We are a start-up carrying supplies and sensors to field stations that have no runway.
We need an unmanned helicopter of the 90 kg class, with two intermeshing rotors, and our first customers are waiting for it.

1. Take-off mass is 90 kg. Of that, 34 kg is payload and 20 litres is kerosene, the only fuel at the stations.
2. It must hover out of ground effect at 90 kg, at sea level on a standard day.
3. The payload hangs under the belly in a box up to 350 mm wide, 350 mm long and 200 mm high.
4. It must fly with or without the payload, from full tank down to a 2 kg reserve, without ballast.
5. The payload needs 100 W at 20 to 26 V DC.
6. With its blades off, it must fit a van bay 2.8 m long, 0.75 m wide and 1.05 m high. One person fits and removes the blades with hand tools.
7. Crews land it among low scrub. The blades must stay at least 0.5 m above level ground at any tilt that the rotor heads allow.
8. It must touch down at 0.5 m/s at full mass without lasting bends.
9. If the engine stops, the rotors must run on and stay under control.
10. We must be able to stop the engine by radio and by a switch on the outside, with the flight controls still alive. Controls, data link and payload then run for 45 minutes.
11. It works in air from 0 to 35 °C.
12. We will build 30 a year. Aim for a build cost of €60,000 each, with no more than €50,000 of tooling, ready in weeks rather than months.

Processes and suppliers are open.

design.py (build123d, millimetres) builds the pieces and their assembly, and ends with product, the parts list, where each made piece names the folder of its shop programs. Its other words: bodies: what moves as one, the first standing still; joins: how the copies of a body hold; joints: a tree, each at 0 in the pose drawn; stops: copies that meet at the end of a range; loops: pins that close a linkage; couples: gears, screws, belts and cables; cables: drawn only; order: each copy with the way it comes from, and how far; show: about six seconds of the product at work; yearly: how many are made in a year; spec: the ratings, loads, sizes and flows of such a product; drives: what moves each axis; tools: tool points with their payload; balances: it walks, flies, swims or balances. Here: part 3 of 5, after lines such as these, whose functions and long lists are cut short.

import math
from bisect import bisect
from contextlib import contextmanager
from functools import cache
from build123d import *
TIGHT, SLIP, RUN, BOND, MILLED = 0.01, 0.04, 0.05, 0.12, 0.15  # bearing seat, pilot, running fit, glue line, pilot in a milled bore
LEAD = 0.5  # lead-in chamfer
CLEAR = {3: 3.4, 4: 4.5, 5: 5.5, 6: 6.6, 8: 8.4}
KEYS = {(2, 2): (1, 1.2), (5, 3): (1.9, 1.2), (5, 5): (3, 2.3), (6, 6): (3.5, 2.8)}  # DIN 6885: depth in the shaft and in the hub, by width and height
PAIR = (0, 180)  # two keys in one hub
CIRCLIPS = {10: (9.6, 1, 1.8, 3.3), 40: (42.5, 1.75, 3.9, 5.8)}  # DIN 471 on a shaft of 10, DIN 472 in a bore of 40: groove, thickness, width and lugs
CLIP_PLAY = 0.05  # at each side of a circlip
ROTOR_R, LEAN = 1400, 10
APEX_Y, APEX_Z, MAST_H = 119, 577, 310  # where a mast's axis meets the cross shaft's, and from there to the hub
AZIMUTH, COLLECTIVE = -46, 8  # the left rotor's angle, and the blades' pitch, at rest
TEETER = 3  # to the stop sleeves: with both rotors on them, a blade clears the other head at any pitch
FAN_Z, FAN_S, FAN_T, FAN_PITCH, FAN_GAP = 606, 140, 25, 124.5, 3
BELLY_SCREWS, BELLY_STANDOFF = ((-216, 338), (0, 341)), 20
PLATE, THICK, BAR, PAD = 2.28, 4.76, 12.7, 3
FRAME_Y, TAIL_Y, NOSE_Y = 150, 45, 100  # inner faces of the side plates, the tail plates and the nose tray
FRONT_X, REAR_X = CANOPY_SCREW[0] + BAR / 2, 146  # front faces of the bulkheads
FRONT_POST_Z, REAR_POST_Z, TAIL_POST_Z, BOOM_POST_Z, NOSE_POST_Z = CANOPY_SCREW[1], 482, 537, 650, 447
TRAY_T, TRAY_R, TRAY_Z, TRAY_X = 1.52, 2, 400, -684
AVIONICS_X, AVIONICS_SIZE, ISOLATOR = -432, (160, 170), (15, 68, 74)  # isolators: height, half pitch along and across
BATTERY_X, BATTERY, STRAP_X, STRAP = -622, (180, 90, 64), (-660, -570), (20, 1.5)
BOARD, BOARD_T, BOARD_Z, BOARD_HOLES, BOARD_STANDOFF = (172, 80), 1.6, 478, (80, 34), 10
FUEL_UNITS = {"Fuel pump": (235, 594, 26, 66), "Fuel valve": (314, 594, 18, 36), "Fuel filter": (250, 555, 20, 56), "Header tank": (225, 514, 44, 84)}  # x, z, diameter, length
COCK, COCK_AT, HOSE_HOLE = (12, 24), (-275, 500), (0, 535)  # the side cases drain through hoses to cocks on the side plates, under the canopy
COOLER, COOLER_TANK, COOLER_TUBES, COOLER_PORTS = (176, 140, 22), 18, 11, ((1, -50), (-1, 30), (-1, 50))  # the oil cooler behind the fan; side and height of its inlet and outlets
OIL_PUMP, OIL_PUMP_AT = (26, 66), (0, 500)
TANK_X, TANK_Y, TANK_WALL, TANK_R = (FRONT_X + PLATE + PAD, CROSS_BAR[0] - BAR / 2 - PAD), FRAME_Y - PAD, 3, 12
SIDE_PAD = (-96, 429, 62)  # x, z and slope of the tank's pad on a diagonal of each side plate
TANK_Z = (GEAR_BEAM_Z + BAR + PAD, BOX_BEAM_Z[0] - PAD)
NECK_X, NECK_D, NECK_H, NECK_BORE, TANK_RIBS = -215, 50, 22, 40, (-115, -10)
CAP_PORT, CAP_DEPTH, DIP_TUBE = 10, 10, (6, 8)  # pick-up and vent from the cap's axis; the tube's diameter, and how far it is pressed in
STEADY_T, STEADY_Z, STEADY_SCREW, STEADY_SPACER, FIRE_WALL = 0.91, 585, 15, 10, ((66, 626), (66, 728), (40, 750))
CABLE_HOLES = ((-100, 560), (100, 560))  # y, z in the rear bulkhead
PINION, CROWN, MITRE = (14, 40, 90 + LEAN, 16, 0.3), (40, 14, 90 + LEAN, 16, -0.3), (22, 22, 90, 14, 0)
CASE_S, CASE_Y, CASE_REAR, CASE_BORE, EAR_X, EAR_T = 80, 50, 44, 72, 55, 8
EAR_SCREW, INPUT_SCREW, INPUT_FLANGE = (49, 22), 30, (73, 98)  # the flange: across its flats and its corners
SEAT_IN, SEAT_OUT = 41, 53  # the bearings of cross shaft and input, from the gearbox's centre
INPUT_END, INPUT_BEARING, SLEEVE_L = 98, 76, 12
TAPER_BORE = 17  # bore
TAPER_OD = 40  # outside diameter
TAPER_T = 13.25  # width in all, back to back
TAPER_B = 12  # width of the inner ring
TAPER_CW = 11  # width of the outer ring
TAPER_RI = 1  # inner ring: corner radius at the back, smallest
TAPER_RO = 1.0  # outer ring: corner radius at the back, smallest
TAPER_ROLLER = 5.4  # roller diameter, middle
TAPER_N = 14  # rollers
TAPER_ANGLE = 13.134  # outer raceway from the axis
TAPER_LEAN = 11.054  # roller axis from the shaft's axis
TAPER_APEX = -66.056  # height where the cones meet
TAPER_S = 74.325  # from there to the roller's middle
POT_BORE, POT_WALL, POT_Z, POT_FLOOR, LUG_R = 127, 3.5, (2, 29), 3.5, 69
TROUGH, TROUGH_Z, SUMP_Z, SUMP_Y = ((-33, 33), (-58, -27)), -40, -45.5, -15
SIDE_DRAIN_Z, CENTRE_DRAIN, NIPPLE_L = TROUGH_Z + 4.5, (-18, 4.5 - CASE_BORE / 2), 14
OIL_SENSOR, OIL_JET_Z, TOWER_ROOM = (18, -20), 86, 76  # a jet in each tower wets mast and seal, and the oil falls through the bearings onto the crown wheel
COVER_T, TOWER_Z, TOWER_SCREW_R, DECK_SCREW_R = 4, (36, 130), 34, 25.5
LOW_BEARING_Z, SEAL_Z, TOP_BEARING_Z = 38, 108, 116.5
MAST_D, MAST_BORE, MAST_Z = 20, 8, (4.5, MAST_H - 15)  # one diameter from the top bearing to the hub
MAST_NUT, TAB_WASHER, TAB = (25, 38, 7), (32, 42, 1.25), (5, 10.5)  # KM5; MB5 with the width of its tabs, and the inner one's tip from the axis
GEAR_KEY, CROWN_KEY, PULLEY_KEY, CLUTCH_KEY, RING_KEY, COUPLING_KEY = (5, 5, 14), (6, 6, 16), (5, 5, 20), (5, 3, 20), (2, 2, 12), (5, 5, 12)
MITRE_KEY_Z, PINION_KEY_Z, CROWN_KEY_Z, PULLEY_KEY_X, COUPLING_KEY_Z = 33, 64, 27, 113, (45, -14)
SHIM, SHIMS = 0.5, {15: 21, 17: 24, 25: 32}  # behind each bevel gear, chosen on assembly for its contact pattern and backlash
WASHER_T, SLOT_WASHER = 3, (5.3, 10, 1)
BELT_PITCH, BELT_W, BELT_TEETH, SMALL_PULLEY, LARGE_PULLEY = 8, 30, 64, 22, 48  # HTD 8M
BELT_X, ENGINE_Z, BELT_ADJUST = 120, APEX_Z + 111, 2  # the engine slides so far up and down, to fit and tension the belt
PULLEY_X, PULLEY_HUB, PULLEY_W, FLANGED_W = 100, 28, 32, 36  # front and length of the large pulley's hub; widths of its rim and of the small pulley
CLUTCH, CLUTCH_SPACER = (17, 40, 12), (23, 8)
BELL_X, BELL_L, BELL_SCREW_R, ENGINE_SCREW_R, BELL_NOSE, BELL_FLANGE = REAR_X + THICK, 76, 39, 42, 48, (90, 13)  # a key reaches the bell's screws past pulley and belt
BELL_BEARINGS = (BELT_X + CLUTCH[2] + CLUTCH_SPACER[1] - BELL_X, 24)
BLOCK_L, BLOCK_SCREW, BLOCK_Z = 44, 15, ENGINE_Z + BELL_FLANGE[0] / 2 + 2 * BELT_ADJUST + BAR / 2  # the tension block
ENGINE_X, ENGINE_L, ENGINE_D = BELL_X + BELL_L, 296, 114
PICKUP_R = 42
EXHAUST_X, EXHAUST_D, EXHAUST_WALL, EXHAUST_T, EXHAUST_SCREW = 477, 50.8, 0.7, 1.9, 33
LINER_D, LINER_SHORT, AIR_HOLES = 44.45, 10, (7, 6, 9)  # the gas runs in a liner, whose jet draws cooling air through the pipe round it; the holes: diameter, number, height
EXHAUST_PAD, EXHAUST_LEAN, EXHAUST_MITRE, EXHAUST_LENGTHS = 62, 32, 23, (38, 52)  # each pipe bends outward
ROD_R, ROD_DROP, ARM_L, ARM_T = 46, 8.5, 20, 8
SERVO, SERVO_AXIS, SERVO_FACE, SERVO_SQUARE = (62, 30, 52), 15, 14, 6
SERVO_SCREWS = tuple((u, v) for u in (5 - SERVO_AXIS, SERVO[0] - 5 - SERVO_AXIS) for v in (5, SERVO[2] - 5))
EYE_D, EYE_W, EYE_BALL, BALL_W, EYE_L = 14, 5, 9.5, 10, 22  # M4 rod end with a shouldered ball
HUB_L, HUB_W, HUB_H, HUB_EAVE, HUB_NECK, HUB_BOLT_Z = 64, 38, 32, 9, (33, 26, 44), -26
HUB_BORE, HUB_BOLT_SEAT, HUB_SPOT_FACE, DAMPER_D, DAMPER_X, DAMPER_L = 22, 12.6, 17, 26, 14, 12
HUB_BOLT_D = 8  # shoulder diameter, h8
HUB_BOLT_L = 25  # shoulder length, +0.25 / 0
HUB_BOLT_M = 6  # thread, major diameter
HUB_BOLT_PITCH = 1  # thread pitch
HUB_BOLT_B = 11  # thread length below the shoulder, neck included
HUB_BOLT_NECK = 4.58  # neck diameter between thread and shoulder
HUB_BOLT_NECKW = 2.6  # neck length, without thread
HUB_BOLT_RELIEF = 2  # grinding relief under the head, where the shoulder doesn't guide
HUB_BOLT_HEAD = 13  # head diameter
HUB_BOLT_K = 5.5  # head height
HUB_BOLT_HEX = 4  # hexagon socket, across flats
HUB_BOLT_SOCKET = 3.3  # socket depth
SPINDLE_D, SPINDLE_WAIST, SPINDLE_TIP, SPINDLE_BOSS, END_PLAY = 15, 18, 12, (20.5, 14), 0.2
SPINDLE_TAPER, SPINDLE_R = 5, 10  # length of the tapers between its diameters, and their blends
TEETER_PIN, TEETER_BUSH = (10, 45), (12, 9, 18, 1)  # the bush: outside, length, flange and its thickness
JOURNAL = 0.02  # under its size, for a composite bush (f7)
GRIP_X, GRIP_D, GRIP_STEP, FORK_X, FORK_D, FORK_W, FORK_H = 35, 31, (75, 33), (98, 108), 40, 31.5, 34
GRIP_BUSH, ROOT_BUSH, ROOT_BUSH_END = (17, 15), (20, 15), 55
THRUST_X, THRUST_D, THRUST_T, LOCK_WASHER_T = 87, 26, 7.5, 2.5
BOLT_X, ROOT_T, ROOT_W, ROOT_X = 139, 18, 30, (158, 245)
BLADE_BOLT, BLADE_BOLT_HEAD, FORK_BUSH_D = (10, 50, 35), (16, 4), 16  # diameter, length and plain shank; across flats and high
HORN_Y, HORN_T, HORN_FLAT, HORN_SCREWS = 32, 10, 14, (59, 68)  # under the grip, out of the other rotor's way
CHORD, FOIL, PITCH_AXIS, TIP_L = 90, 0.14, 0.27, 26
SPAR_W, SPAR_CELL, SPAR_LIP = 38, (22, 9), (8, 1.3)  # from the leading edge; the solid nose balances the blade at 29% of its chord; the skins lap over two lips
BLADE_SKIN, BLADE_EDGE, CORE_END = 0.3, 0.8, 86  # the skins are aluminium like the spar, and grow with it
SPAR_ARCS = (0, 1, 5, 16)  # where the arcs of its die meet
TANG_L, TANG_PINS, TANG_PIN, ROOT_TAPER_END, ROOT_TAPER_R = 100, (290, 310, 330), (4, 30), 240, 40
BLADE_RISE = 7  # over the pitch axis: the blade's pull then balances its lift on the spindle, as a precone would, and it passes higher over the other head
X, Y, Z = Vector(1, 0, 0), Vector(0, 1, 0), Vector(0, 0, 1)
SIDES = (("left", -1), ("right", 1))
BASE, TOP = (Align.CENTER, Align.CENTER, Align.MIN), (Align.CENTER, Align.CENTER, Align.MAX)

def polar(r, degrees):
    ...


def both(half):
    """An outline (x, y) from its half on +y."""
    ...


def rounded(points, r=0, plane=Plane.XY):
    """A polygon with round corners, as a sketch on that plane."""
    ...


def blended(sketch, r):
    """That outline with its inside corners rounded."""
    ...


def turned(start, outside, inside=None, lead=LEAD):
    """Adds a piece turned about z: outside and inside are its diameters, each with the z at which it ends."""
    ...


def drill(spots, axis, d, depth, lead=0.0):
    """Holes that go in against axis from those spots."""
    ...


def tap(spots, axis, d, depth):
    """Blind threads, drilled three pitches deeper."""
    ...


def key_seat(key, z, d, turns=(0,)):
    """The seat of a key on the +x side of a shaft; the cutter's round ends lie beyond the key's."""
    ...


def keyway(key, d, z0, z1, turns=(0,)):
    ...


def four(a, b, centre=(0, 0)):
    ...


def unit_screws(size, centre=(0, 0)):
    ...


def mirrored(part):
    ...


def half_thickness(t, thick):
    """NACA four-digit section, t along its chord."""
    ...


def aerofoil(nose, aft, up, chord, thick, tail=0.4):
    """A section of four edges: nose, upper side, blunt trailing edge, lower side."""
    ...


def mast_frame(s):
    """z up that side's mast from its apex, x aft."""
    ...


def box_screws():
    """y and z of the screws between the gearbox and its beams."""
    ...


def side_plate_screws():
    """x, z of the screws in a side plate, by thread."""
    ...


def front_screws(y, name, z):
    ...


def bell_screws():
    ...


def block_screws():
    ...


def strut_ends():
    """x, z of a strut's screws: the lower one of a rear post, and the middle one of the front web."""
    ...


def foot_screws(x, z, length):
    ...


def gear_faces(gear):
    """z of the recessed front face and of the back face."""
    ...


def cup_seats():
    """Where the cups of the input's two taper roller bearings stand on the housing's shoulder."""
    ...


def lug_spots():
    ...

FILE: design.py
def spindle_end():
    return THRUST_X + THRUST_T


def make_spindle():
    """Turned about z, with the teeter pin along y. Its waist runs on through the dampers into the grips, and every step under bending is a blended taper"""
    end, (thick, long), step, waist_end = spindle_end(), SPINDLE_BOSS, THRUST_X - END_PLAY, GRIP_X + ROOT_BUSH[1] + 2 * LEAD
    waist, journal, tip = (d - JOURNAL for d in (SPINDLE_WAIST, SPINDLE_D, SPINDLE_TIP))
    boss, roots = long / 2, [long / 2 + SPINDLE_TAPER, waist_end + SPINDLE_TAPER]
    with BuildPart() as spindle:
        turned(-end, [(tip, -step), (journal, -roots[1]), ((journal, waist), -waist_end), (waist, -roots[0]), ((waist, thick), -boss), (thick, boss),
                      ((thick, waist), roots[0]), (waist, waist_end), ((waist, journal), roots[1]), (journal, step), (tip, end)], lead=0)
        rims = lambda heights: spindle.edges().filter_by(GeomType.CIRCLE).filter_by(lambda edge: any(abs(abs(edge.arc_center.Z) - z) < 0.01 for z in heights))
        fillet(rims(roots), SPINDLE_R)
        chamfer(rims([step]).filter_by(lambda edge: edge.radius > SPINDLE_TIP / 2) + rims([end]), 0.3)
        drill([(0, HUB_BORE, 0)], Y, TEETER_PIN[0], 2 * HUB_BORE)
        for s in (-1, 1):
            tap([(0, 0, s * end)], Z * s, 8, 22)
    return spindle.part


def make_stop_sleeve():
    """Spaces a grip from its damper; at the ends of the teeter its cone lies against the hub's bore"""
    start, end = DAMPER_X + DAMPER_L, GRIP_X - END_PLAY
    cone = tuple(round(DAMPER_D - 2 * x * math.tan(math.radians(TEETER)), 1) for x in (start, end))
    with BuildPart() as sleeve:
        turned(start, [(cone, end)], [(SPINDLE_WAIST, end)], 0.3)
    return sleeve.part


def teeter_clip():
    """y of a circlip's inner face, beside the flange of a teeter bush."""
    return HUB_W / 2 + TEETER_BUSH[3] + 2 * CLIP_PLAY


def make_teeter_pin():
    """Its middle is pressed into the spindle; the bushes go in afterwards, over its f7 ends, and take the rotor's torque"""
    (d, length), (groove, thick, _, _) = TEETER_PIN, CIRCLIPS[TEETER_PIN[0]]
    near, far, seat, journal = teeter_clip() - CLIP_PLAY, teeter_clip() + thick + CLIP_PLAY, SPINDLE_BOSS[0] / 2, d - JOURNAL
    with BuildPart() as pin:
        turned(-length / 2, [(journal, -far), (groove, -near), (journal, -seat), (d + 2 * TIGHT, seat), (journal, near), (groove, far), (journal, length / 2)], lead=0.3)
    return pin.part


def make_damper():
    """70 Shore; the pair gives about 22 N m a degree"""
    with BuildPart() as damper:
        Cylinder(DAMPER_D / 2 + 0.2, DAMPER_L, align=BASE)
        drill([(0, 0, DAMPER_L)], Z, SPINDLE_WAIST - 0.4, DAMPER_L)
    return damper.part


def make_thrust_washer():
    with BuildPart() as washer:
        turned(0, [(22, WASHER_T)], [(CLEAR[8], WASHER_T)], 0.3)
    return washer.part


def grip_blank():
    end, (step, wide), bore = BOLT_X + FORK_W / 2 + 1, GRIP_STEP, GRIP_BUSH[0]
    return GRIP_X, [(GRIP_D, step), (wide, FORK_X[0]), ((wide, FORK_D), FORK_X[1]), (FORK_D, end)], [(ROOT_BUSH[0], ROOT_BUSH_END), (bore, THRUST_X - 0.3), ((bore, bore + 0.6), THRUST_X), (THRUST_D + 0.4, end)]


def make_grip():
    """Turned about z. The blade bolt lies along x, and the horn's flat on +x."""
    with BuildPart() as grip:
        turned(*grip_blank())
        with BuildSketch(Plane.YZ):
            with Locations((0, BOLT_X - 100)):
                SlotCenterToCenter(200, FORK_W, rotation=90)
        extrude(amount=FORK_H / 2, both=True, mode=Mode.INTERSECT)
        with BuildSketch(Plane.XZ):
            with Locations((0, FORK_X[1] + 50)):
                RectangleRounded(ROOT_T + RUN, 100, 4.2)
        extrude(amount=FORK_D, both=True, mode=Mode.SUBTRACT)
        with Locations((HORN_FLAT, 0, GRIP_STEP[0])):
            Box(4, GRIP_D, GRIP_STEP[0], align=(Align.MIN, Align.CENTER, Align.MAX), mode=Mode.SUBTRACT)
        drill([(HORN_FLAT, 0, z) for z in HORN_SCREWS], X, 4, HORN_FLAT - 4)
        drill([(FORK_H / 2, 0, BOLT_X)], X, FORK_BUSH_D, FORK_H)
    return grip.part


def make_fork_bush():
    """Pressed through a cheek, it reaches across the thrust bearing's bore to the blade's root, so that the bolt clamps through solid steel"""
    return make_ring(BLADE_BOLT[0], FORK_BUSH_D + 2 * TIGHT, (FORK_H - ROOT_T) / 2, 0.3)


def make_pitch_horn():
    """A flat arm that reaches round the hub, the same on either rotor"""
    far, face, heel, inner, outer = HORN_SCREWS[1] + 6.5, BALL_W / 2, HUB_L / 2 + 2.5, HUB_W / 2 + 5, HORN_Y + 4.5
    outline = [(heel + 8, -6.5), (far, -6.5), (far, 6.5), (heel, outer), (face, outer), (face, HORN_Y - 4.5), (face + 12, HORN_Y - 4.5), (heel, inner), (heel + 2, 6.5)]
    with BuildPart() as horn:
        extrude(Plane.XY.offset(-HORN_T / 2) * blended(rounded(outline), 3), HORN_T, dir=Z)
        drill([(x, 0, HORN_T / 2) for x in HORN_SCREWS], Z, CLEAR[4], HORN_T)
        tap([(face, HORN_Y, 0)], -X, 4, 8)
    return horn.part


def blade_section(x):
    return aerofoil((x, CHORD * PITCH_AXIS, 0), -Y, Z, CHORD, CHORD * FOIL, BLADE_EDGE / 2)


def spar_back():
    """y of the face that the core is bonded to."""
    return CHORD * PITCH_AXIS - SPAR_W


def blade_point(aft, side=1):
    """(y, z) on the aerofoil, so far behind its leading edge."""
    t, thick = aft / CHORD, CHORD * FOIL
    return CHORD * PITCH_AXIS - aft, side * (half_thickness(t, thick) + t * (BLADE_EDGE / 2 - half_thickness(1, thick)))


def skin_point(aft, under):
    """(y, z) so far under the upper skin, which runs flat from the spar to the trailing edge."""
    (_, high), (_, low) = blade_point(SPAR_W), blade_point(CHORD)
    return CHORD * PITCH_AXIS - aft, high + (low - high) * (aft - SPAR_W) / (CHORD - SPAR_W) - under


def blade_length():
    """From the cuff to the tip cap."""
    return ROTOR_R - TIP_L - ROOT_X[1]


def make_blade():
    """The spar; its leading edge is +y. The root's pins go in from its back, on the neutral axis, and end in the nose."""
    (wide, high), (lap, thick), joints, under = SPAR_CELL, SPAR_LIP, (*SPAR_ARCS, SPAR_W), BLADE_SKIN + BOND
    lip = [blade_point(SPAR_W), skin_point(SPAR_W, under), skin_point(SPAR_W + lap, under), skin_point(SPAR_W + lap, under + thick), skin_point(SPAR_W, under + thick)]
    with BuildPart() as blade:
        with BuildSketch(Plane.YZ.offset(ROOT_X[1])) as section:
            with BuildLine():
                for a, b in zip(joints, joints[1:]):
                    for side in (-1, 1):
                        ThreePointArc(*(blade_point(aft, side) for aft in (a, (a + b) / 4 + math.sqrt(a * b) / 2, b)))
                Polyline(*both(lip))
            make_face()
            Rectangle(wide, high, mode=Mode.SUBTRACT)
        extrude(section.sketch, blade_length(), dir=X)
        drill([(x, spar_back(), 0) for x in TANG_PINS], -Y, TANG_PIN[0], TANG_PIN[1] + 2)
    return blade.part


def make_blade_core():
    """Rigid PVC foam"""
    (lap, thick), under = SPAR_LIP, BLADE_SKIN + BOND
    front, step, tongue = SPAR_W + BOND, SPAR_W + lap + BOND, under + thick + BOND
    with BuildPart() as core:
        section = rounded(both([skin_point(front, tongue), skin_point(step, tongue), skin_point(step, under), skin_point(CORE_END, under)]), plane=Plane.YZ.offset(ROOT_X[1]))
        extrude(section, blade_length(), dir=X)
    return core.part


def skin_run():
    """The front and the rear edge of the upper skin's underside."""
    return [Vector(0, *skin_point(aft, BLADE_SKIN)) for aft in (SPAR_W + BOND, CHORD)]


def make_blade_skin():
    """Drawn flat: x runs along the span, and its middle is the origin."""
    front, rear = skin_run()
    with BuildPart() as skin:
        Box(blade_length(), (rear - front).length, BLADE_SKIN, align=BASE)
    return skin.part


def root_taper(fork, cell):
    """One flank of the root (x, half size), from its size in the fork to the tang in the spar's cell. It has no shoulder and no notch."""
    tang, end = cell / 2 - 0.1, ROOT_X[1] + TANG_L
    return [(ROOT_X[0], fork / 2), (ROOT_TAPER_END, tang), (end - 8, tang), (end, tang - 0.5)]


def make_blade_root():
    """z is up."""
    tapers = [[(start, fork / 2), *root_taper(fork, cell)] for start, fork, cell in zip((BOLT_X, BOLT_X - ROOT_W), (ROOT_W, ROOT_T), SPAR_CELL)]
    plan = blended(rounded(both(tapers[0])), ROOT_TAPER_R)
    side = blended(rounded([(x, z + BLADE_RISE * (x > ROOT_X[0])) for x, z in both(tapers[1])]), ROOT_TAPER_R)
    with BuildPart() as root:
        with BuildSketch():
            add(plan)
            with Locations((BOLT_X, 0)):
                Circle(ROOT_W / 2)
        extrude(amount=ROOT_T, both=True)
        extrude(Plane.XZ * side, ROOT_W, both=True, mode=Mode.INTERSECT)
        drill([(BOLT_X, 0, ROOT_T / 2)], Z, BLADE_BOLT[0], ROOT_T)
        drill([(x, ROOT_W / 2, BLADE_RISE) for x in TANG_PINS], Y, TANG_PIN[0], ROOT_W)
    return root.part


def make_left_blade_cuff():
    """Fairs the root from the fork's rectangle to the aerofoil; it slides on over the tang."""
    frame = lambda x, w, low, high: Wire.make_polygon([(x, w, low), (x, w, high), (x, -w, high), (x, -w, low)])
    plan, side = root_taper(ROOT_W, SPAR_CELL[0]), root_taper(ROOT_T, SPAR_CELL[1])
    roof = BLADE_RISE + side[1][1]
    bore = [(x, w + BOND, BLADE_RISE * (x > ROOT_X[0]) - t - BOND, roof + BOND) for (x, w), (_, t) in zip(plan, side)]
    with BuildPart() as cuff:
        add(Solid.make_loft([frame(ROOT_X[0], ROOT_W / 2 + 1.5, -ROOT_T / 2 - 1.5, roof + 1.5), blade_section(ROOT_X[1] - BOND).moved(Pos(0, 0, BLADE_RISE))], ruled=True))
        add(Solid.make_loft([frame(*row) for row in bore[:3]], ruled=True), mode=Mode.SUBTRACT)
    return cuff.part


def make_right_blade_cuff():
    return mirrored(make_left_blade_cuff())


def make_blade_tip():
    start = ROTOR_R - TIP_L
    with BuildPart() as tip:
        add(Solid.make_loft([blade_section(start), aerofoil((ROTOR_R, -CHORD * 0.2, 0), -Y, Z, CHORD * 0.55, 4)], ruled=True))
        with Locations((start, 0, 0)):
            Box(30, SPAR_CELL[0] - 0.4, SPAR_CELL[1] - 0.4, align=(Align.MAX, Align.CENTER, Align.CENTER))
    return tip.part


# ================================================================ bought parts
HEADS = {"ISO4762": {3: (5.5, 3, 2.5), 4: (7, 4, 3), 5: (8.5, 5, 4), 6: (10, 6, 5), 8: (13, 8, 6)}, "ISO7380": {3: (5.7, 1.65, 2), 4: (7.6, 2.2, 2.5), 5: (9.5, 2.75, 3)}}  # across, high, key
NUTS = {"ISO7040": {6: (10, 5.2, 7), 10: (16, 8.4, 11.4)}, "ISO4035": {4: (7, 2, 2), 5: (8, 2.5, 2.5), 6: (10, 3, 3)}}  # across flats, height of hexagon and overall
BEARINGS = {"6203": (17, 40, 12), "6003": (17, 35, 10), "6004": (20, 42, 12), "7005": (25, 47, 12), "6808": (40, 52, 7)}
SEALED = {"6203": (25, 40), "6003": (15, 24), "6004": (27, 42)}  # greased for life, away from the oil: the grams of both rings
WASHERS = {6: (6.4, 12, 1.6), 10: (10.5, 20, 2)}


def socket(key, top, depth):
    with BuildSketch(Plane.XY.offset(top)) as hexagon:
        RegularPolygon(key / 2, 6, major_radius=False)
    extrude(hexagon.sketch, -depth, mode=Mode.SUBTRACT)


def make_screw(standard, d, length):
    wide, high, key = HEADS[standard][d]
    head = [((wide, wide), high * 0.9), ((wide, wide * 0.9), high)] if standard == "ISO4762" else [((wide, wide), high * 0.15), ((wide, wide * 0.9), high * 0.4), ((wide * 0.9, wide * 0.45), high)]
    with BuildPart() as screw:
        turned(-length, [((d * 0.8, d), d * 0.1 - length), (d, 0), *head], lead=0)
        socket(key, high, high * 0.55)
    return screw.part

def make_hub_bolt_screw():
    down = (Align.CENTER, Align.CENTER, Align.MAX)
    with BuildPart() as screw:
        with Locations((0, 0, HUB_BOLT_L + HUB_BOLT_K)):
            Cylinder(HUB_BOLT_HEAD / 2, HUB_BOLT_K, align=down)
        chamfer(screw.edges().group_by(Axis.Z)[-1], 0.04 * HUB_BOLT_HEAD)
        with BuildSketch(Plane.XY.offset(HUB_BOLT_L + HUB_BOLT_K)):
            RegularPolygon(HUB_BOLT_HEX / 2, 6, major_radius=False)
        extrude(amount=-HUB_BOLT_SOCKET, mode=Mode.SUBTRACT)
        with Locations((0, 0, HUB_BOLT_L)):
            Cylinder(0.47 * HUB_BOLT_D, HUB_BOLT_RELIEF, align=down)
        with Locations((0, 0, HUB_BOLT_L - HUB_BOLT_RELIEF)):
            Cylinder(HUB_BOLT_D / 2, HUB_BOLT_L - HUB_BOLT_RELIEF, align=down)  # the ground shoulder
        chamfer(screw.edges().group_by(Axis.Z)[0], 0.03 * HUB_BOLT_D)
        Cylinder(HUB_BOLT_NECK / 2, HUB_BOLT_NECKW, align=down)
        with Locations((0, 0, -HUB_BOLT_NECKW)):
            Cylinder(HUB_BOLT_M / 2, HUB_BOLT_B - HUB_BOLT_NECKW, align=down)  # the thread, at its major diameter
        chamfer(screw.edges().group_by(Axis.Z)[0], 0.6 * HUB_BOLT_PITCH)
    return screw.part


def make_blade_bolt():
    (d, length, shank), (flats, high) = BLADE_BOLT, BLADE_BOLT_HEAD
    return make_fitting(-length, [(d, -shank), (d - JOURNAL, 0), (flats - 1, high)], hexagon=(flats, 0, high))


def make_tapping_screw(d, length):
    with BuildPart() as screw:
        turned(-length, [((d * 0.4, d), d * 0.7 - length), (d, 0), (d * 1.9, d * 0.5), ((d * 1.9, d * 1.2), d * 0.75)], lead=0)
        socket(d * 0.6, d * 0.75, d * 0.4)
    return screw.part


def make_nut(standard, d):
    flats, high, overall = NUTS[standard][d]
    with BuildPart() as nut:
        with BuildSketch():
            RegularPolygon(flats / 2, 6, major_radius=False)
        extrude(amount=high)
        Cylinder(flats * 0.46, overall, align=BASE)
        drill([(0, 0, overall)], Z, d, overall)
    return nut.part


def make_ring(bore, outside, length, lead=0.0):
    """A washer, bush, spacer or pin on z = 0."""
    with BuildPart() as ring:
        turned(0, [(outside, length)], [(bore, length)], lead)
    return ring.part


def make_shim(d):
    return make_ring(d + 0.1, SHIMS[d], SHIM)


def make_flanged_bush(bore, outside, length, flange, thick):
    """Its flange stands on z = 0."""
    with BuildPart() as bush:
        turned(thick - length, [(outside, 0), (flange, thick)], [(bore, thick)], 0.1)
    return bush.part


def make_circlip(d):
    """As it sits in its groove, from z = 0, with the gap at -y."""
    groove, thick, wide, lug = CIRCLIPS[d]
    r, way = groove / 2, 1 if groove < d else -1
    with BuildPart() as clip:
        with BuildSketch():
            Circle(r + lug * (way > 0))
            Circle(r - lug * (way < 0), mode=Mode.SUBTRACT)
            with BuildSketch(mode=Mode.INTERSECT):
                Circle(r + wide)
                Circle(r - wide, mode=Mode.SUBTRACT)
                Rectangle(2.7 * lug, 2 * d, align=(Align.CENTER, Align.MAX))
            Rectangle(lug, 2 * d, align=(Align.CENTER, Align.MAX), mode=Mode.SUBTRACT)
        extrude(amount=thick)
    return clip.part


def make_stud(d, length):
    with BuildPart() as stud:
        turned(-length, [(d, 0)], lead=0.3)
    return stud.part


def make_bearing_ring(size, outer):
    bore, outside, width = BEARINGS[size]
    split_at = round(bore + 0.32 * (outside - bore), 1)
    return make_ring(split_at + 0.5, outside, width, 0.2) if outer else make_ring(bore, split_at, width, 0.2)


def make_taper_outer_ring():
    slope = math.tan(math.radians(TAPER_ANGLE))
    with BuildPart() as ring:
        Cylinder(TAPER_OD / 2, TAPER_CW, align=(Align.CENTER, Align.CENTER, Align.MIN))
        fillet(ring.edges().filter_by(GeomType.CIRCLE).sort_by(Axis.Z)[0], TAPER_RO)
        Cone(0.04 - TAPER_APEX * slope, 0.04 + (TAPER_CW - TAPER_APEX) * slope, TAPER_CW, align=(Align.CENTER, Align.CENTER, Align.MIN), mode=Mode.SUBTRACT)
    return ring.part


def make_taper_inner_ring():
    half = math.radians(TAPER_ANGLE - TAPER_LEAN)  # the roller's own taper
    slope = math.tan(math.radians(TAPER_LEAN) - half)
    long = 0.68 * TAPER_B
    low, high = TAPER_T - 0.87 * TAPER_B, TAPER_T - 0.19 * TAPER_B  # the raceway lies between two ribs
    r_low, r_high = (low - TAPER_APEX) * slope + 0.05, (high - TAPER_APEX) * slope + 0.05
    cage = (TAPER_BORE + TAPER_OD) / 4 + 0.2 * TAPER_ROLLER
    flare = 0.41 * TAPER_B * math.tan(math.radians(TAPER_LEAN))
    with BuildPart() as ring:
        with Locations((0, 0, (low + high) / 2)):
            Cone(cage - flare, cage + flare, 0.82 * TAPER_B)
            Cone(cage - flare - 0.12 * TAPER_ROLLER, cage + flare - 0.12 * TAPER_ROLLER, 0.82 * TAPER_B, mode=Mode.SUBTRACT)
        with Locations(*[Rot(0, 0, 360 * k / TAPER_N) * Pos(0, 0, TAPER_APEX) * Rot(0, TAPER_LEAN, 0) * Pos(0, 0, TAPER_S) for k in range(TAPER_N)]):
            Cone((TAPER_S - long / 2) * math.tan(half), (TAPER_S + long / 2) * math.tan(half), long)
        with BuildSketch(Plane.XZ):
            Polygon((TAPER_BORE / 2, TAPER_T - TAPER_B), (r_low + 0.12 * TAPER_ROLLER, TAPER_T - TAPER_B), (r_low + 0.12 * TAPER_ROLLER, low), (r_low, low), (r_high, high),
                    (r_high + 0.35 * TAPER_ROLLER, high), (r_high + 0.35 * TAPER_ROLLER, TAPER_T), (TAPER_BORE / 2, TAPER_T), align=None)
        revolve(axis=Axis.Z)
        fillet(ring.edges().filter_by(GeomType.CIRCLE).group_by(Axis.Z)[-1].sort_by(SortBy.RADIUS)[0], TAPER_RI)
    return ring.part


def make_o_ring(bore, cord):
    with BuildPart() as ring:
        Torus((bore + cord) / 2, cord / 2)
    return ring.part


def make_key(width, height, length):
    with BuildPart() as key:
        Box(length, width, height, align=BASE)
    return key.part


def make_mast_nut():
    bore, outside, high = MAST_NUT
    with BuildPart() as nut:
        turned(0, [(outside, high - 1), ((outside, TAB_WASHER[0]), high)], [(bore, high)])
        with PolarLocations(outside / 2, 4):
            Box(4, TAB[0], high, align=BASE, mode=Mode.SUBTRACT)
    return nut.part


def make_tab_washer():
    """Its inner tab lies in the mast's slot at -x, and the outer one at +x is bent down into a slot of the nut."""
    (ring, outside, thick), (wide, tip), bent = TAB_WASHER, TAB, MAST_NUT[1] / 2 - 1.9
    with BuildPart() as washer:
        with BuildSketch():
            Circle(ring / 2)
            with PolarLocations(outside / 4, 12, 360 / 13, 360 * 12 / 13):
                Rectangle(outside / 2, wide)
            Rectangle(bent + thick, wide - 0.2, align=(Align.MIN, Align.CENTER))
            Circle(MAST_NUT[0] / 2 + 0.05, mode=Mode.SUBTRACT)
            with Locations((-tip, 0)):
                Rectangle(3, wide, align=(Align.MAX, Align.CENTER))
        extrude(amount=thick)
        with Locations((bent + thick / 2, 0, 0)):
            Box(thick, wide - 0.2, 4, align=TOP)
    return washer.part


def make_shaft_seal(d, outside, width=7):
    """The open side, with the spring, faces the oil at +z."""
    r, h = d / 2, (outside - d) / 2
    ring = [(0.93, 0), (1, 0.1), (1, 0.9), (0.93, 1), (0.76, 1), (0.72, 0.95), (0.72, 0.28)]
    lip = [(0.3, 0.28), (0.25, 0.42), (0.36, 0.56), (0.4, 0.8), (0.3, 0.95), (0.23, 0.95), (0, 0.72), (0.205, 0.28), (0.22, 0)]
    with BuildPart() as seal:
        revolve(rounded([(r + a * h, b * width) for a, b in ring] + [(r + a * width, b * width) for a, b in lip], plane=Plane.XZ), Axis.Z)
    return seal.part


def make_rod_end():
    """The ball's centre is the origin, its bore runs along y, and the shank points down."""
    with BuildPart() as body:
        Cylinder(EYE_D / 2, EYE_W, rotation=(90, 0, 0))
        turned(-EYE_L, [(7, -10), ((7, 4.6), -5.5)], lead=0)
        Sphere(EYE_BALL / 2 + 0.03, mode=Mode.SUBTRACT)
        drill([(0, 0, -EYE_L)], -Z, 4, 11)
    return body.part


def make_rod_end_ball():
    with BuildPart() as ball:
        Sphere(EYE_BALL / 2)
        Cylinder(2.9, BALL_W, rotation=(90, 0, 0))
        drill([(0, BALL_W / 2, 0)], Y, 4.04, BALL_W)
    return ball.part


def make_swash_ball():
    """Inner ring of a GE20."""
    with BuildPart() as ball:
        Sphere(14.5)
        Box(30, 30, 16, mode=Mode.INTERSECT)
        drill([(0, 0, 8)], Z, MAST_D, 16)
    return ball.part


def make_swash_race():
    with BuildPart() as race:
        turned(-6, [(35, 6)], [(20, 6)], 0.3)
        Sphere(14.53, mode=Mode.SUBTRACT)
    return race.part


def make_servo():
    """The shaft leaves the face z = 0 along z; both broad sides have four M4 threads."""
    length, wide, deep = SERVO
    with BuildPart() as servo:
        with Locations((length / 2 - SERVO_AXIS, 0, 0)):
            Box(length, wide, deep, align=TOP)
        fillet(servo.edges().filter_by(Axis.Y), 2)
        with Locations((length - SERVO_AXIS, 0, -deep / 2)):
            Box(4, 10, 14)  # socket
        drill([(0, 0, 0)], Z, 10, 10)
        for s in (-1, 1):
            drill([(u, s * wide / 2, -v) for u, v in SERVO_SCREWS], Y * s, 4, 9)
    return servo.part


def make_servo_shaft():
    with BuildPart() as shaft:
        turned(-9.95, [(9.9, 1)], lead=0)
        Box(SERVO_SQUARE - 0.02, SERVO_SQUARE - 0.02, ARM_T + 0.7, align=BASE)
        drill([(0, 0, ARM_T + 0.7)], Z, 4, 10)
    return shaft.part


def belt_run():
    """Pitch radii of the large and the small pulley, the slope of the straight runs and their length."""
    r1, r2 = (n * BELT_PITCH / (2 * math.pi) for n in (LARGE_PULLEY, SMALL_PULLEY))
    slope = math.asin((r1 - r2) / (ENGINE_Z - APEX_Z))
    return r1, r2, slope, (ENGINE_Z - APEX_Z) * math.cos(slope)


def on_belt(s, h):
    """The point that lies s along the loop, clockwise from where it leaves the large pulley, and h outside the pitch line."""
    r1, r2, a, run = belt_run()
    centres, wrap = ENGINE_Z - APEX_Z, r2 * (math.pi - 2 * a)
    s %= BELT_TEETH * BELT_PITCH
    if s < run:
        return (r1 + h) * math.sin(a) + s * math.cos(a), (r1 + h) * math.cos(a) - s * math.sin(a)
    if s < run + wrap:
        t = math.pi / 2 - a - (s - run) / r2
        return centres + (r2 + h) * math.cos(t), (r2 + h) * math.sin(t)
    if s < 2 * run + wrap:
        s -= run + wrap
        return centres + (r2 + h) * math.sin(a) - s * math.cos(a), -(r2 + h) * math.cos(a) - s * math.sin(a)
    t = a - math.pi / 2 - (s - 2 * run - wrap) / r1
    return (r1 + h) * math.cos(t), (r1 + h) * math.sin(t)


def belt_phase():
    """Where a tooth lies along the loop, and the turn of the small pulley that suits it."""
    r1, r2, a, run = belt_run()
    tooth = (r1 * (math.pi / 2 - a - math.radians(90 + shaft_turn()))) % BELT_PITCH
    return tooth, math.degrees(math.pi / 2 - a - (tooth - run) / r2)


def shaft_turn():
    """The angle at rest of the cross shaft about y, and of the input shaft about x."""
    return -AZIMUTH * CROWN[0] / PINION[0]


def make_belt():
    r1, r2, a, _ = belt_run()
    tooth = [(0.96, -3.85), (1.77, -3.3), (2.37, -2.24), (2.9, -0.69)]
    inside = [on_belt(belt_phase()[0] + k * BELT_PITCH + u, h) for k in range(BELT_TEETH) for u, h in [(-u, h) for u, h in tooth[::-1]] + tooth]
    r1, r2, centres = r1 + 1.55, r2 + 1.55, ENGINE_Z - APEX_Z
    p, q = (r1 * math.sin(a), r1 * math.cos(a)), (centres + r2 * math.sin(a), r2 * math.cos(a))
    with BuildPart() as belt:
        with BuildSketch():
            with BuildLine():
                Line(p, q)
                ThreePointArc(q, (centres + r2, 0), (q[0], -q[1]))
                Line((q[0], -q[1]), (p[0], -p[1]))
                ThreePointArc((p[0], -p[1]), (-r1, 0), p)
            make_face()
            add(rounded(inside[::-1]), mode=Mode.SUBTRACT)
        extrude(amount=BELT_W / 2, both=True)
    return belt.part


def toothed(teeth, start, width):
    """Adds a pulley's rim with a groove on +x."""
    r = teeth * BELT_PITCH / (2 * math.pi) - 0.72
    with BuildSketch(Plane.XY.offset(start)) as rim:
        Circle(r)
        with PolarLocations(r, teeth):
            add(rounded(both([(1, 3.2), (-3.4, 2.2)]), 1.6), mode=Mode.SUBTRACT)
    extrude(rim.sketch, width, dir=Z)
    return r


def make_large_pulley():
    """Without flanges, so that the belt slides on from behind."""
    front, back = (BELT_X - PULLEY_X + k * PULLEY_W / 2 for k in (-1, 1))
    with BuildPart() as pulley:
        r = toothed(LARGE_PULLEY, front, PULLEY_W)
        drill([(0, 0, front)], -Z, 2 * r - 13, PULLEY_W - 6)
        Cylinder(17, back, align=BASE)
        drill([(0, 0, back)], Z, 24, back - PULLEY_HUB)
        drill([(0, 0, back)], Z, 17, back)
        keyway(PULLEY_KEY, 17, 0, back, PAIR)
        drill([(*polar(PICKUP_R - 4, 30 + 60 * k), back) for k in range(6)], Z, 24, 6)
    return pulley.part


def make_small_pulley():
    """Of steel, like the clutches that are keyed in it between two circlips. Its middle is z = 0."""
    (_, bore, wide), half = CLUTCH, FLANGED_W / 2
    groove, thick, _, _ = CIRCLIPS[bore]
    with BuildPart() as pulley:
        r = toothed(SMALL_PULLEY, 1.5 - half, FLANGED_W - 3)
        with Locations((0, 0, -half), (0, 0, half - 1.5)):
            Cylinder(r + 4, 1.5, align=BASE)
        drill([(0, 0, half)], Z, bore - 2 * TIGHT, FLANGED_W, LEAD)
        for s in (-1, 1):
            drill([(0, 0, s * wide)], -Z * s, groove, thick + 2 * CLIP_PLAY)
        keyway(RING_KEY, bore, -half, half)
    return pulley.part


def make_sprag_clutch():
    bore, outside, wide = CLUTCH
    with BuildPart() as clutch:
        turned(0, [(outside, wide)], [(bore, wide)], 0.3)
        keyway(CLUTCH_KEY, bore, 0, wide)
        key_seat(RING_KEY, wide / 2, outside)
    return clutch.part


def make_coupling():
    """Jaw coupling, bored 14 and 14 with keyways."""
    with BuildPart() as coupling:
        turned(0, [(22, 1.5), (40, 16), (38, 23), (40, 39)], [(14, 39)], 0.3)
        keyway(COUPLING_KEY, 14, 0, 39)
    return coupling.part


def exhaust_pad(s):
    """The engine's outlet on that side, in the engine's frame: z leaves the engine, and x lies along it."""
    out = Vector(polar(1, EXHAUST_LEAN)[0], -s * polar(1, EXHAUST_LEAN)[1], 0)
    return Plane(out * EXHAUST_PAD + Z * (EXHAUST_X - ENGINE_X), x_dir=Z, z_dir=out)


def make_engine():
    """z runs aft from the mounting face, and x up: reducer, intake screen, combustor and exhaust collector."""
    with BuildPart() as engine:
        turned(-2, [(52 - SLIP, 0), (94, 10), (82, 52), ((82, 70), 60), (70, 66), (96, 98), ((96, ENGINE_D), 112), (ENGINE_D, 205), (ENGINE_D + 6, 211), (ENGINE_D - 4, ENGINE_L - 10), ((ENGINE_D - 4, 60), ENGINE_L)], [(20, 20), (0, ENGINE_L)], 1)
        for s in (-1, 1):
            pad = exhaust_pad(s)
            with BuildSketch(pad):
                Circle(EXHAUST_D / 2 + 4)
                SlotCenterToCenter(2 * EXHAUST_SCREW, 16)
            extrude(amount=-24)
            drill([pad.origin], pad.z_dir, LINER_D - 2 * EXHAUST_WALL, 26)
            drill([pad.from_local_coords((k * EXHAUST_SCREW, 0, 0)) for k in (-1, 1)], pad.z_dir, 4, 10)
        drill([(*polar(ENGINE_SCREW_R, 90 * k), 0) for k in range(4)], -Z, 5, 12)
        drill([(0, s * STEADY_SCREW, ENGINE_L) for s in (-1, 1)], Z, 5, 12)
        with Locations((0, 0, 32)):
            Box(24, 104, 26)  # plug on the left, fuel union on the right
    return engine.part


def make_engine_shaft():
    with BuildPart() as shaft:
        turned(-21, [(14, -3), (19.9, 18.5)], lead=0.3)
        key_seat(COUPLING_KEY, COUPLING_KEY_Z[1], 14)
    return shaft.part


def make_fan_frame():
    with BuildPart() as frame:
        with BuildSketch(Plane.XY, Plane.XY.offset(FAN_T - 4)):
            RectangleRounded(FAN_S, FAN_S, 7)
        extrude(amount=4)
        Cylinder(FAN_S / 2 - 0.2, FAN_T, align=BASE)
        drill([(0, 0, FAN_T)], Z, FAN_S - 4, FAN_T)
        Cylinder(24, 3, align=BASE)
        for turn in (0, 90):
            Box(FAN_S - 2, 4, 3, rotation=(0, 0, turn), align=BASE)
        with Locations(*four(FAN_PITCH / 2, FAN_PITCH / 2)):
            Cylinder(4.5, FAN_T, align=BASE)
        drill([(x, y, FAN_T) for x, y in four(FAN_PITCH / 2, FAN_PITCH / 2)], Z, 4.4, FAN_T)
    return frame.part


def make_fan_rotor():
    with BuildPart() as rotor:
        turned(3.4, [(48, FAN_T - 0.5)], lead=1.5)
        for k in range(7):
            with Locations(Rot(0, 0, 360 * k / 7) * Location((44, 0, 14), (35, 0, 0))):
                Box(43, 28, 1.6)
    return rotor.part


def pickup_tip():
    """It reads the holes in the large pulley's web, across a gap of 1."""
    return BELT_X + PULLEY_W / 2 + 1 - BELL_X


def make_unit(size):
    """A bought box on z = 0 with four M3 threads beneath, and a socket in its +x end."""
    length, wide, high = size
    with BuildPart() as unit:
        Box(*size, align=BASE)
        fillet(unit.edges().filter_by(Axis.Z), 4)
        chamfer(unit.edges().group_by(Axis.Z)[-1], 1)
        with Locations((length / 2, 0, high / 2)):
            Box(6, wide * 0.6, high * 0.5)
        drill([(x, y, 0) for x, y in unit_screws(size)], -Z, 3, 8)
    return unit.part


def round_unit(d, length):
    """Adds a round unit along x with a nipple at each end, on a foot on z = 0."""
    Box(length * 0.75, 10, d / 2 + 4, align=BASE)
    with Locations(Location((0, 0, d / 2 + 4), (0, 90, 0))):
        Cylinder(d / 2, length)
        Cylinder(2.5, length + 12)
    drill([(x, 0, 0) for x, _ in foot_screws(0, 0, length)], -Z, 3, 8)


def make_fuel_unit(name):
    with BuildPart() as unit:
        round_unit(*FUEL_UNITS[name][2:])
    return unit.part


def make_oil_pump():
    with BuildPart() as pump:
        round_unit(*OIL_PUMP)
    return pump.part


def cooler_ports():
    wide, _, thick = COOLER
    return [(side * (wide - COOLER_TANK) / 2, high, thick) for side, high in COOLER_PORTS]


def make_oil_cooler():
    """Flat tubes between two tanks, on z = 0; the fins between them aren't drawn."""
    wide, high, thick = COOLER
    with BuildPart() as cooler:
        Box(wide, high, thick, align=BASE)
        fillet(cooler.edges().filter_by(Axis.Z), 4)
        with GridLocations(0, 10.5, 1, COOLER_TUBES):
            Box(wide - 2 * COOLER_TANK, 8, thick, align=BASE, mode=Mode.SUBTRACT)
        with Locations(*cooler_ports()):
            Cylinder(2.5, 10, align=BASE)
        drill([(x, y, 0) for x, y in four(FAN_PITCH / 2, FAN_PITCH / 2)], -Z, 4, 12)
    return cooler.part


def make_drain_cock():
    """Shut: its handle lies across it."""
    with BuildPart() as cock:
        round_unit(*COCK)
        with Locations((0, 0, COCK[0])):
            Cylinder(3, 6, align=BASE)
        with Locations((0, 0, COCK[0] + 6)):
            Box(3, 16, 5, align=BASE)
    return cock.part


def make_block(size, r=2):
    with BuildPart() as block:
        Box(*size, align=BASE)
        fillet(block.edges().filter_by(Axis.Z), r)
    return block.part


def make_strap():
    """Round the battery and through the tray; the tray's underside is z = 0."""
    wide, t = STRAP
    with BuildPart() as strap:
        with Locations((0, 0, (BATTERY[2] + TRAY_T) / 2)):
            Box(wide, BATTERY[1] + 2 * t, BATTERY[2] + TRAY_T + 2 * t)
            Box(wide, BATTERY[1], BATTERY[2] + TRAY_T, mode=Mode.SUBTRACT)
    return strap.part


def make_fitting(start, rows, bore=None, key=0, hexagon=None):
    """A small turned fitting; key: a hexagon socket in its top; hexagon: across flats, from and to."""
    with BuildPart() as fitting:
        turned(start, rows, bore, 0.2)
        if hexagon:
            with BuildSketch(Plane.XY.offset(hexagon[1])):
                RegularPolygon(hexagon[0] / 2, 6, major_radius=False)
            extrude(amount=hexagon[2] - hexagon[1])
            for (d, end), begin in zip(bore or [], [start, *(end for _, end in bore or [])]):
                if d:
                    drill([(0, 0, end)], Z, d, end - begin)
        if key:
            socket(key, rows[-1][1], 3)
    return fitting.part


def make_grommet(bore, hole, outside, panel, length):
    """Its middle plane is z = 0; the small lip below is pushed through the hole."""
    return make_fitting(-length / 2, [((hole, hole + 1.2), -panel / 2), (hole, panel / 2), (outside, length / 2)], [(bore, length / 2)])


def make_isolator_plate():
    return make_fitting(0, [(15, 1.5), (7, 5)], [(4, 4), (0, 5)])


def make_isolator_rubber():
    with BuildPart() as rubber:
        turned(1.5, [(15, ISOLATOR[0] - 1.5)], [(7, 5), (0, ISOLATOR[0] - 5), (7, ISOLATOR[0] - 1.5)], 0)
    return rubber.part


def make_arming_switch():
    with BuildPart() as switch:
        turned(0, [(6, 8), ((2.7, 3.3), 17), ((3.3, 1), 18)], lead=0)
        Box(13, 12, 11, align=TOP)
        Box(10, 0.8, 15, align=TOP)
    return switch.part


def make_tank_cap():
    """An expanding rubber stopper under a cap, with nipples for the pick-up and, over its roll-over valve, for the vent."""
    with BuildPart() as cap:
        turned(-CAP_DEPTH, [(NECK_BORE + 0.3, 0), (NECK_D - 2, 10)], lead=1)
        for y, outside in ((CAP_PORT, 5), (-CAP_PORT, 3.5)):
            with Locations((0, y, 10)):
                Cylinder(outside / 2, 8, align=BASE)
            drill([(0, y, 18)], Z, outside - 1.5, 18 + CAP_DEPTH)
        drill([(0, CAP_PORT, -CAP_DEPTH)], -Z, DIP_TUBE[0] - 0.2, DIP_TUBE[1])
    return cap.part


def make_dip_tube():
    """Reaches from the cap to 2 over the tank's floor."""
    (d, pressed), foot = DIP_TUBE, TANK_Z[0] + TANK_WALL + 2 - TANK_Z[1] - NECK_H
    return make_fitting(foot, [(14, foot + 16), (d, pressed - CAP_DEPTH)], [(d - 1, pressed - CAP_DEPTH)])


# ================================================================ where each copy stands, what carries it, and how it comes in
PLACES, BODIES, JOINS, JOINTS, STOPS, LOOPS, DRIVES, ORDER = {}, {"frame": []}, [], [], [], [], [], []
FRAMES, CARRIERS, STEPS = [Location()], ["frame"], [ORDER]
UPSIDE_DOWN = Rot(180, 0, 0)


def at(origin=(0, 0, 0), z=Z, x=None):
    return Plane(Vector(origin), x_dir=x, z_dir=z).location


def up(z):
    return Pos(0, 0, z)


def point(spot):
    return [round(c, 3) for c in (FRAMES[-1] * Pos(Vector(spot))).position]


def direction(way):
    return [round(c, 6) for c in (FRAMES[-1] * Pos(Vector(way))).position - FRAMES[-1].position]


@contextmanager
def within(place=Location(), body=None):
    """What is put inside stands in that frame, and moves with that body."""
    FRAMES.append(FRAMES[-1] * place)
    CARRIERS.append(body or CARRIERS[-1])
    yield
    FRAMES.pop()
    CARRIERS.pop()


def step(names, way, travel):
    """way: a direction, a list of straight moves, or a word for what is wound in place."""
    how = {"in_place": way} if isinstance(way, str) else {"path": [direction(move) for move in way]} if isinstance(way, list) else {"from": direction(way), "travel": travel}
    STEPS[-1].append({"put": names, **how})


@contextmanager
def group(name, way, travel=0):
    """What is put inside is built aside, and comes in as one."""
    STEPS.append([])
    yield
    steps = STEPS.pop()
    STEPS[-1].append({"group": name, "steps": steps})
    step(["@" + name], way, travel)


def copy(name, place, body=None):
    PLACES.setdefault(name, []).append(FRAMES[-1] * place)
    BODIES.setdefault(body or CARRIERS[-1], []).append(f"{name}-{len(PLACES[name])}")
    return f"{name}-{len(PLACES[name])}"


def join(piece, **joins):
    JOINS.extend([piece, other, kind] for kind, others in joins.items() for other in ([others] if isinstance(others, str) else others))


def put(name, place=Location(), way=Z, travel=200, body=None, **joins):
    piece = copy(name, place, body)
    step([piece], way, travel)
    join(piece, **joins)
    return piece


def put_all(name, places, way=Z, travel=200):
    pieces = [copy(name, place) for place in places]
    step(pieces, way, travel)
    return pieces


def screws(name, spots, axis=Z):
    """Screws whose heads bear at those spots, and look along axis."""
    return put_all(name, [at(spot, axis) for spot in spots], axis, float(name.split("x")[-1]) + 1)


def washered(name, spots, axis):
    """M5 screws with washers, which span a slot."""
    put_all("Washer M5", [at(spot, axis) for spot in spots], axis, 20)
    screws(name, [Vector(spot) + axis * SLOT_WASHER[2] for spot in spots], axis)


def nuts(name, spots, axis=Z):
    return put_all(name, [at(spot, axis) for spot in spots], axis, 16)


def washered_nut(d, spot, axis):
    put(f"Washer M{d}", at(spot, axis), axis, 20)
    nuts(f"Lock nut M{d}", [spot + axis * WASHERS[d][2]], axis)


def unit(parts, place, way, travel):
    """The parts of one bought unit, each with the body that carries it."""
    pieces = [copy(name, place, body) for name, body in parts]
    step(pieces, way, travel)
    return pieces


def bearing(size, place, way, travel, turning, fixed, shaft=None, housing=None):
    inner, outer = unit([(f"Bearing {size} inner", turning), (f"Bearing {size} outer", fixed)], place, way, travel)
    join(inner, press=shaft or [])
    join(outer, press=housing or [])
    return inner, outer


def key_name(size):
    width, height, length = size
    return f"Key {width}x{length}" if width == height else f"Key {width}x{height}x{length}"


def key(size, z, d, way, turns=(0,)):
    depth = KEYS[size[:2]][0]
    for out in (Vector(*polar(1, turn)) for turn in turns):
        put(key_name(size), at(out * (d / 2 - depth) + Z * z, out, Z), [out * (depth + 0.1), way * 50])


def shim(d, z, way):
    put(f"Shim {d}x{SHIMS[d]}", up(z), way, 40)


def end_screw(z, axis):
    """Washer and screw on a shaft's end."""
    put("End washer", at((0, 0, z), axis), axis, 8)
    screws("Screw M6x12", [Z * z + axis * WASHER_T], axis)


def joint(name, kind, on, spot=(0, 0, 0), axis=Z, **more):
    JOINTS.append({"name": name, "type": kind, "on": on, "moves": name, "at": point(spot), "axis": direction(axis), **more})
    return name


def cross_shaft_frame(origin, z):
    return at(origin, z, (polar(1, shaft_turn())[1], 0, polar(1, shaft_turn())[0]))


def input_frame():
    return at((0, 0, APEX_Z), X, (0, *(-c for c in polar(1, shaft_turn()))))


def rotor_turn(s):
    """The rotors are geared a quarter turn apart."""
    return AZIMUTH if s < 0 else -AZIMUTH - 90


def case_frame(s):
    return Rot(0, 0, 90 - 90 * s) * mast_frame(1).location


def fit_cross_shaft():
    body = joint("cross shaft", "hinge", "frame", (0, 0, APEX_Z), Y)
    with within(cross_shaft_frame((0, 0, APEX_Z), Y), body), group("cross shaft", -Z, 220):
        shaft = put("Cross shaft")
        key(GEAR_KEY, -MITRE_KEY_Z, 17, -Z, PAIR)
        put("Mitre gear", UPSIDE_DOWN, -Z, 90)
        shim(17, -SEAT_IN, -Z)
        bearings = {s: bearing("6203", at((0, 0, s * SEAT_IN), Z * s), Z * s, 60, body, "frame", shaft) for _, s in SIDES}
    for side, s in SIDES:
        with within(at((0, 0, APEX_Z), Y * s)), group(f"{side} carrier", Z, 70):
            join(put("Bearing carrier"), press=bearings[s][1])
            put("O-ring 68x2", up(SEAT_IN + 1.825), -Z, 15)
            put("O-ring 48x2", up(CASE_Y + 3.325), Z, 15)
        with within(cross_shaft_frame((0, s * APEX_Y, APEX_Z), -Y * s), body):
            shim(15, APEX_Y - SEAT_OUT - SHIM, -Z)
            key(GEAR_KEY, APEX_Y - PINION_KEY_Z, 15, -Z)
            put("Pinion", way=-Z, travel=50)
            end_screw(gear_faces(PINION)[0], -Z)
        put("Side case", case_frame(s), Y * s, 120)
        screws("Screw M5x16", [(x, s * (CASE_Y - EAR_T), APEX_Z + z) for x, z in four(*EAR_SCREW)], -Y * s)
        with within(case_frame(s)):
            put("Drain nipple", at((0, SUMP_Y, SIDE_DRAIN_Z), Y, X), Y, 20)


def fit_input():
    body = joint("input shaft", "hinge", "frame", (0, 0, APEX_Z), X)
    with within(at((0, 0, APEX_Z), X, Z)):
        with group("input cartridge", Z, 120):
            housing = put("Input housing")
            put("O-ring 68x2", up(CASE_REAR - 3.675), -Z, 15)
            with within(FRAMES[-1].inverse() * input_frame(), body):
                shaft = put("Input shaft", travel=120)
                for z, way in zip(cup_seats(), (-Z, Z)):
                    bearing("30203", at((0, 0, z), way), way, 70, body, "frame", shaft, housing)
                put("Input seal", at((0, 0, INPUT_END - 1), -Z), Z, 60, "frame", press=housing)
                put("Spacer sleeve", up(PULLEY_X - SLEEVE_L), Z, 60)
                shim(17, SEAT_IN - SHIM, -Z)
                key(GEAR_KEY, MITRE_KEY_Z, 17, -Z, PAIR)
                put("Mitre gear", way=-Z, travel=40)
                end_screw(gear_faces(MITRE)[0], -Z)
        screws("Screw M5x16", [(x, y, CASE_REAR + 7) for x, y in four(INPUT_SCREW, INPUT_SCREW)])


def fit_tower(side, s):
    with within(mast_frame(s).location):
        rotor = joint(f"{side} rotor", "hinge", "frame", axis=Z * -s)
        with group(f"{side} tower", Z, 120):
            with within(Rot(0, 0, rotor_turn(s)), rotor):
                mast = put("Mast")
                pair = [bearing("7005", up(LOW_BEARING_Z + z), -Z, 70, rotor, "frame", mast)[1] for z in (12, 0)]
            tower = put("Tower", travel=280, press=pair)
            put("Case cover", way=-Z, travel=50)
            screws("Screw M5x12", [(*polar(TOWER_SCREW_R, 30 + 60 * k), TOWER_Z[0] + 6) for k in range(6)])
            put("O-ring 123x2", up(POT_Z[1] - 3.675), -Z, 40)
            put("Mast seal", at((0, 0, SEAL_Z + 7), -Z), press=tower)
            bearing("6004 2RS", up(TOP_BEARING_Z), Z, 200, rotor, "frame", mast, tower)
            with within(Rot(0, 0, rotor_turn(s)), rotor):
                shim(25, LOW_BEARING_Z - SHIM, -Z)
                key(CROWN_KEY, CROWN_KEY_Z, 25, -Z)
                put("Crown wheel", way=-Z, travel=50)
                put("Tab washer", up(gear_faces(CROWN)[0] - TAB_WASHER[2]), -Z, 20)
                put("Mast nut", up(gear_faces(CROWN)[0] - TAB_WASHER[2] - MAST_NUT[2]), -Z, 20)
        screws("Screw M5x12", [(x, y, POT_Z[1] + COVER_T) for x, y in lug_spots()])
        put("Oil jet", at((-23.5, 0, OIL_JET_Z), -X, Y), -X, 20)


def fit_gearbox():
    with group("gearbox", Z, 200):
        put("Centre case", up(APEX_Z))
        put("Breather", up(APEX_Z + CASE_S / 2), travel=20)
        put("Sight glass", at((-CASE_S / 2, 0, APEX_Z - 10), -X), -X, 20)
        fit_cross_shaft()
        put("Drain nipple", up(APEX_Z) * at((-CASE_S / 2, *CENTRE_DRAIN), -X, Y), -X, 20)
        put("Oil sensor", up(APEX_Z) * at((-CASE_S / 2, *OIL_SENSOR), -X, Y), -X, 20)
        fit_input()
        for side, s in SIDES:
            fit_tower(side, s)
        for k in (-1, 1):
            beam = put("Gearbox beam", at((k * EAR_X, 0, 0), X * k, Y * k), X * k, 100)
            screws("Screw M6x25", [(k * (EAR_X + BAR), y, z) for y, z in box_screws()], X * k)
            put("Tank pad", Pos(k * (EAR_X + BAR / 2), 0, TANK_Z[1]), -Z, 30, glue=beam)
        with within(input_frame(), "input shaft"):
            key(PULLEY_KEY, PULLEY_KEY_X, 17, Z, PAIR)
            put("Large pulley", up(PULLEY_X), travel=50)
            end_screw(PULLEY_X + PULLEY_HUB, Z)


def fit_posts(name, x, y, z, behind, screw):
    """A post at each side of a bulkhead; behind: the face of the bulkhead that the screws bear on."""
    axis = X if behind > x else -X
    put_all(name, [Pos(x, s * (y - BAR / 2), z) for s in (-1, 1)], -axis, 40)
    screws(screw, [(behind, *spot) for spot in front_screws(y, name, z)], axis)


def fit_front_wall():
    with group("front wall", -Y, 320):
        wall = put("Front bulkhead", at((FRONT_X, 0, 0), X, Y))
        fit_posts("Long post", FRONT_X - BAR / 2, FRAME_Y, FRONT_POST_Z, FRONT_X + PLATE, "Button screw M4x12")
        fit_posts("Short post", FRONT_X - BAR / 2, NOSE_Y, NOSE_POST_Z, FRONT_X + PLATE, "Button screw M4x12")
        spots = four(*BOARD_HOLES, (0, BOARD_Z))
        put_all("Board standoff", [at((FRONT_X, y, z), -X) for y, z in spots], -X, 20)
        screws("Button screw M3x6", [(FRONT_X + PLATE, y, z) for y, z in spots], X)
        put("Power board", at((FRONT_X - BOARD_STANDOFF, 0, BOARD_Z), -X, -Y), -X, 40)
        screws("Button screw M3x6", [(FRONT_X - BOARD_STANDOFF - BOARD_T, y, z) for y, z in spots], -X)
        put("Tank pad", at((FRONT_X + PLATE, 0, TRAY_Z + 6), X, Z), X, 20, glue=wall)


def fit_rear_wall():
    with group("rear wall", X, 150):
        wall = put("Rear bulkhead", at((REAR_X, 0, 0), X, Y))
        fit_posts("Long post", REAR_X - BAR / 2, FRAME_Y, REAR_POST_Z, BELL_X, "Screw M4x16")
        fit_posts("Long post", BELL_X + BAR / 2, TAIL_Y, TAIL_POST_Z, REAR_X, "Screw M4x16")
        put_all("Cable grommet", [at((REAR_X + THICK / 2, y, z), X) for y, z in CABLE_HOLES], X, 20)
        put("Speed pickup", at((BELL_X, 0, APEX_Z + PICKUP_R), X), X, 30)
        put("Tension block", Pos(BELL_X + BAR / 2, 0, BLOCK_Z), X, 20)
        screws("Screw M4x16", [(REAR_X, y, z) for y, z in block_screws()], -X)
        with within(at((BELL_X, 0, ENGINE_Z), X, Z)):
            body, (front, rear), (_, bore, wide) = joint("engine shaft", "hinge", "frame"), BELL_BEARINGS, CLUTCH
            bell = put("Engine bell", travel=40)
            screws("Screw M5x25", [(BLOCK_Z + BAR / 2 - ENGINE_Z, 0, BAR / 2)], X)
            with within(Rot(0, 0, belt_phase()[1]), body):
                shaft = put("Pulley shaft", travel=140)
                bearing("6203 2RS", up(front), -Z, 60, body, "frame", shaft, bell)
                bearing("6003 2RS", up(rear), Z, 70, body, "frame", shaft, bell)
                key(COUPLING_KEY, COUPLING_KEY_Z[0], 14, Z)
                put("Coupling", up(rear + 10), travel=60)
                put("Pulley spacer", up(front - CLUTCH_SPACER[1]), -Z, 60)
                with within(up(BELT_X - BELL_X)):
                    key(CLUTCH_KEY, 0, 17, -Z)
                    with group("small pulley", -Z, 60):
                        pulley = put("Small pulley")
                        put("Pulley circlip", up(wide + CLIP_PLAY), Z, 20)
                        for z in (0, -wide):
                            put("Sprag clutch", up(z), -Z, 50, press=[pulley, shaft])
                            put(key_name(RING_KEY), at((bore / 2 - KEYS[RING_KEY[:2]][0], 0, z + wide / 2), X, Z), -Z, 40)
                        put("Pulley circlip", up(-wide - CLIP_PLAY) * UPSIDE_DOWN, -Z, 20)
                    end_screw(-wide, -Z)
        put("Belt", at((BELT_X, 0, APEX_Z), X, Z), [Z * 30, -X * 50])
        washered("Screw M5x16", [(REAR_X, y, z) for y, z in bell_screws()], -X)


def side_screws(s, thread, keep):
    name = {4: "Button screw M4x12", 5: "Button screw M5x12"}[thread]
    screws(name, [(x, s * (FRAME_Y + PLATE), z) for x, z in side_plate_screws()[thread] if keep(x, z) and (x, z) not in strut_ends()], Y * s)


def upright_plate(y):
    """The place of a side or tail plate whose inner face is at y."""
    return at((0, max(y, y + math.copysign(PLATE, y)), 0), -Y, X)

def fit_side_plate(side, s):
    face = s * (FRAME_Y + PLATE)
    with group(f"{side} side plate", Y * s, 60):
        wall, (x, z, slope) = put("Side plate", upright_plate(s * FRAME_Y)), SIDE_PAD
        put("Tank pad", Pos(x, s * FRAME_Y, z) * Rot(0, 90 - slope, 0) * at(z=-Y * s, x=X), -Y * s, 20, glue=wall)
        put_all("Belly standoff", [at((x, face, z), Y * s) for x, z in BELLY_SCREWS], Y * s, 20)
        screws("Button screw M4x8", [(x, s * FRAME_Y, z) for x, z in BELLY_SCREWS], -Y * s)
        put("Drain cock", at((COCK_AT[0], face, COCK_AT[1]), Y * s, X), Y * s, 20)
        screws("Button screw M3x8", [(x, s * FRAME_Y, z) for x, z in foot_screws(*COCK_AT, COCK[1])], -Y * s)
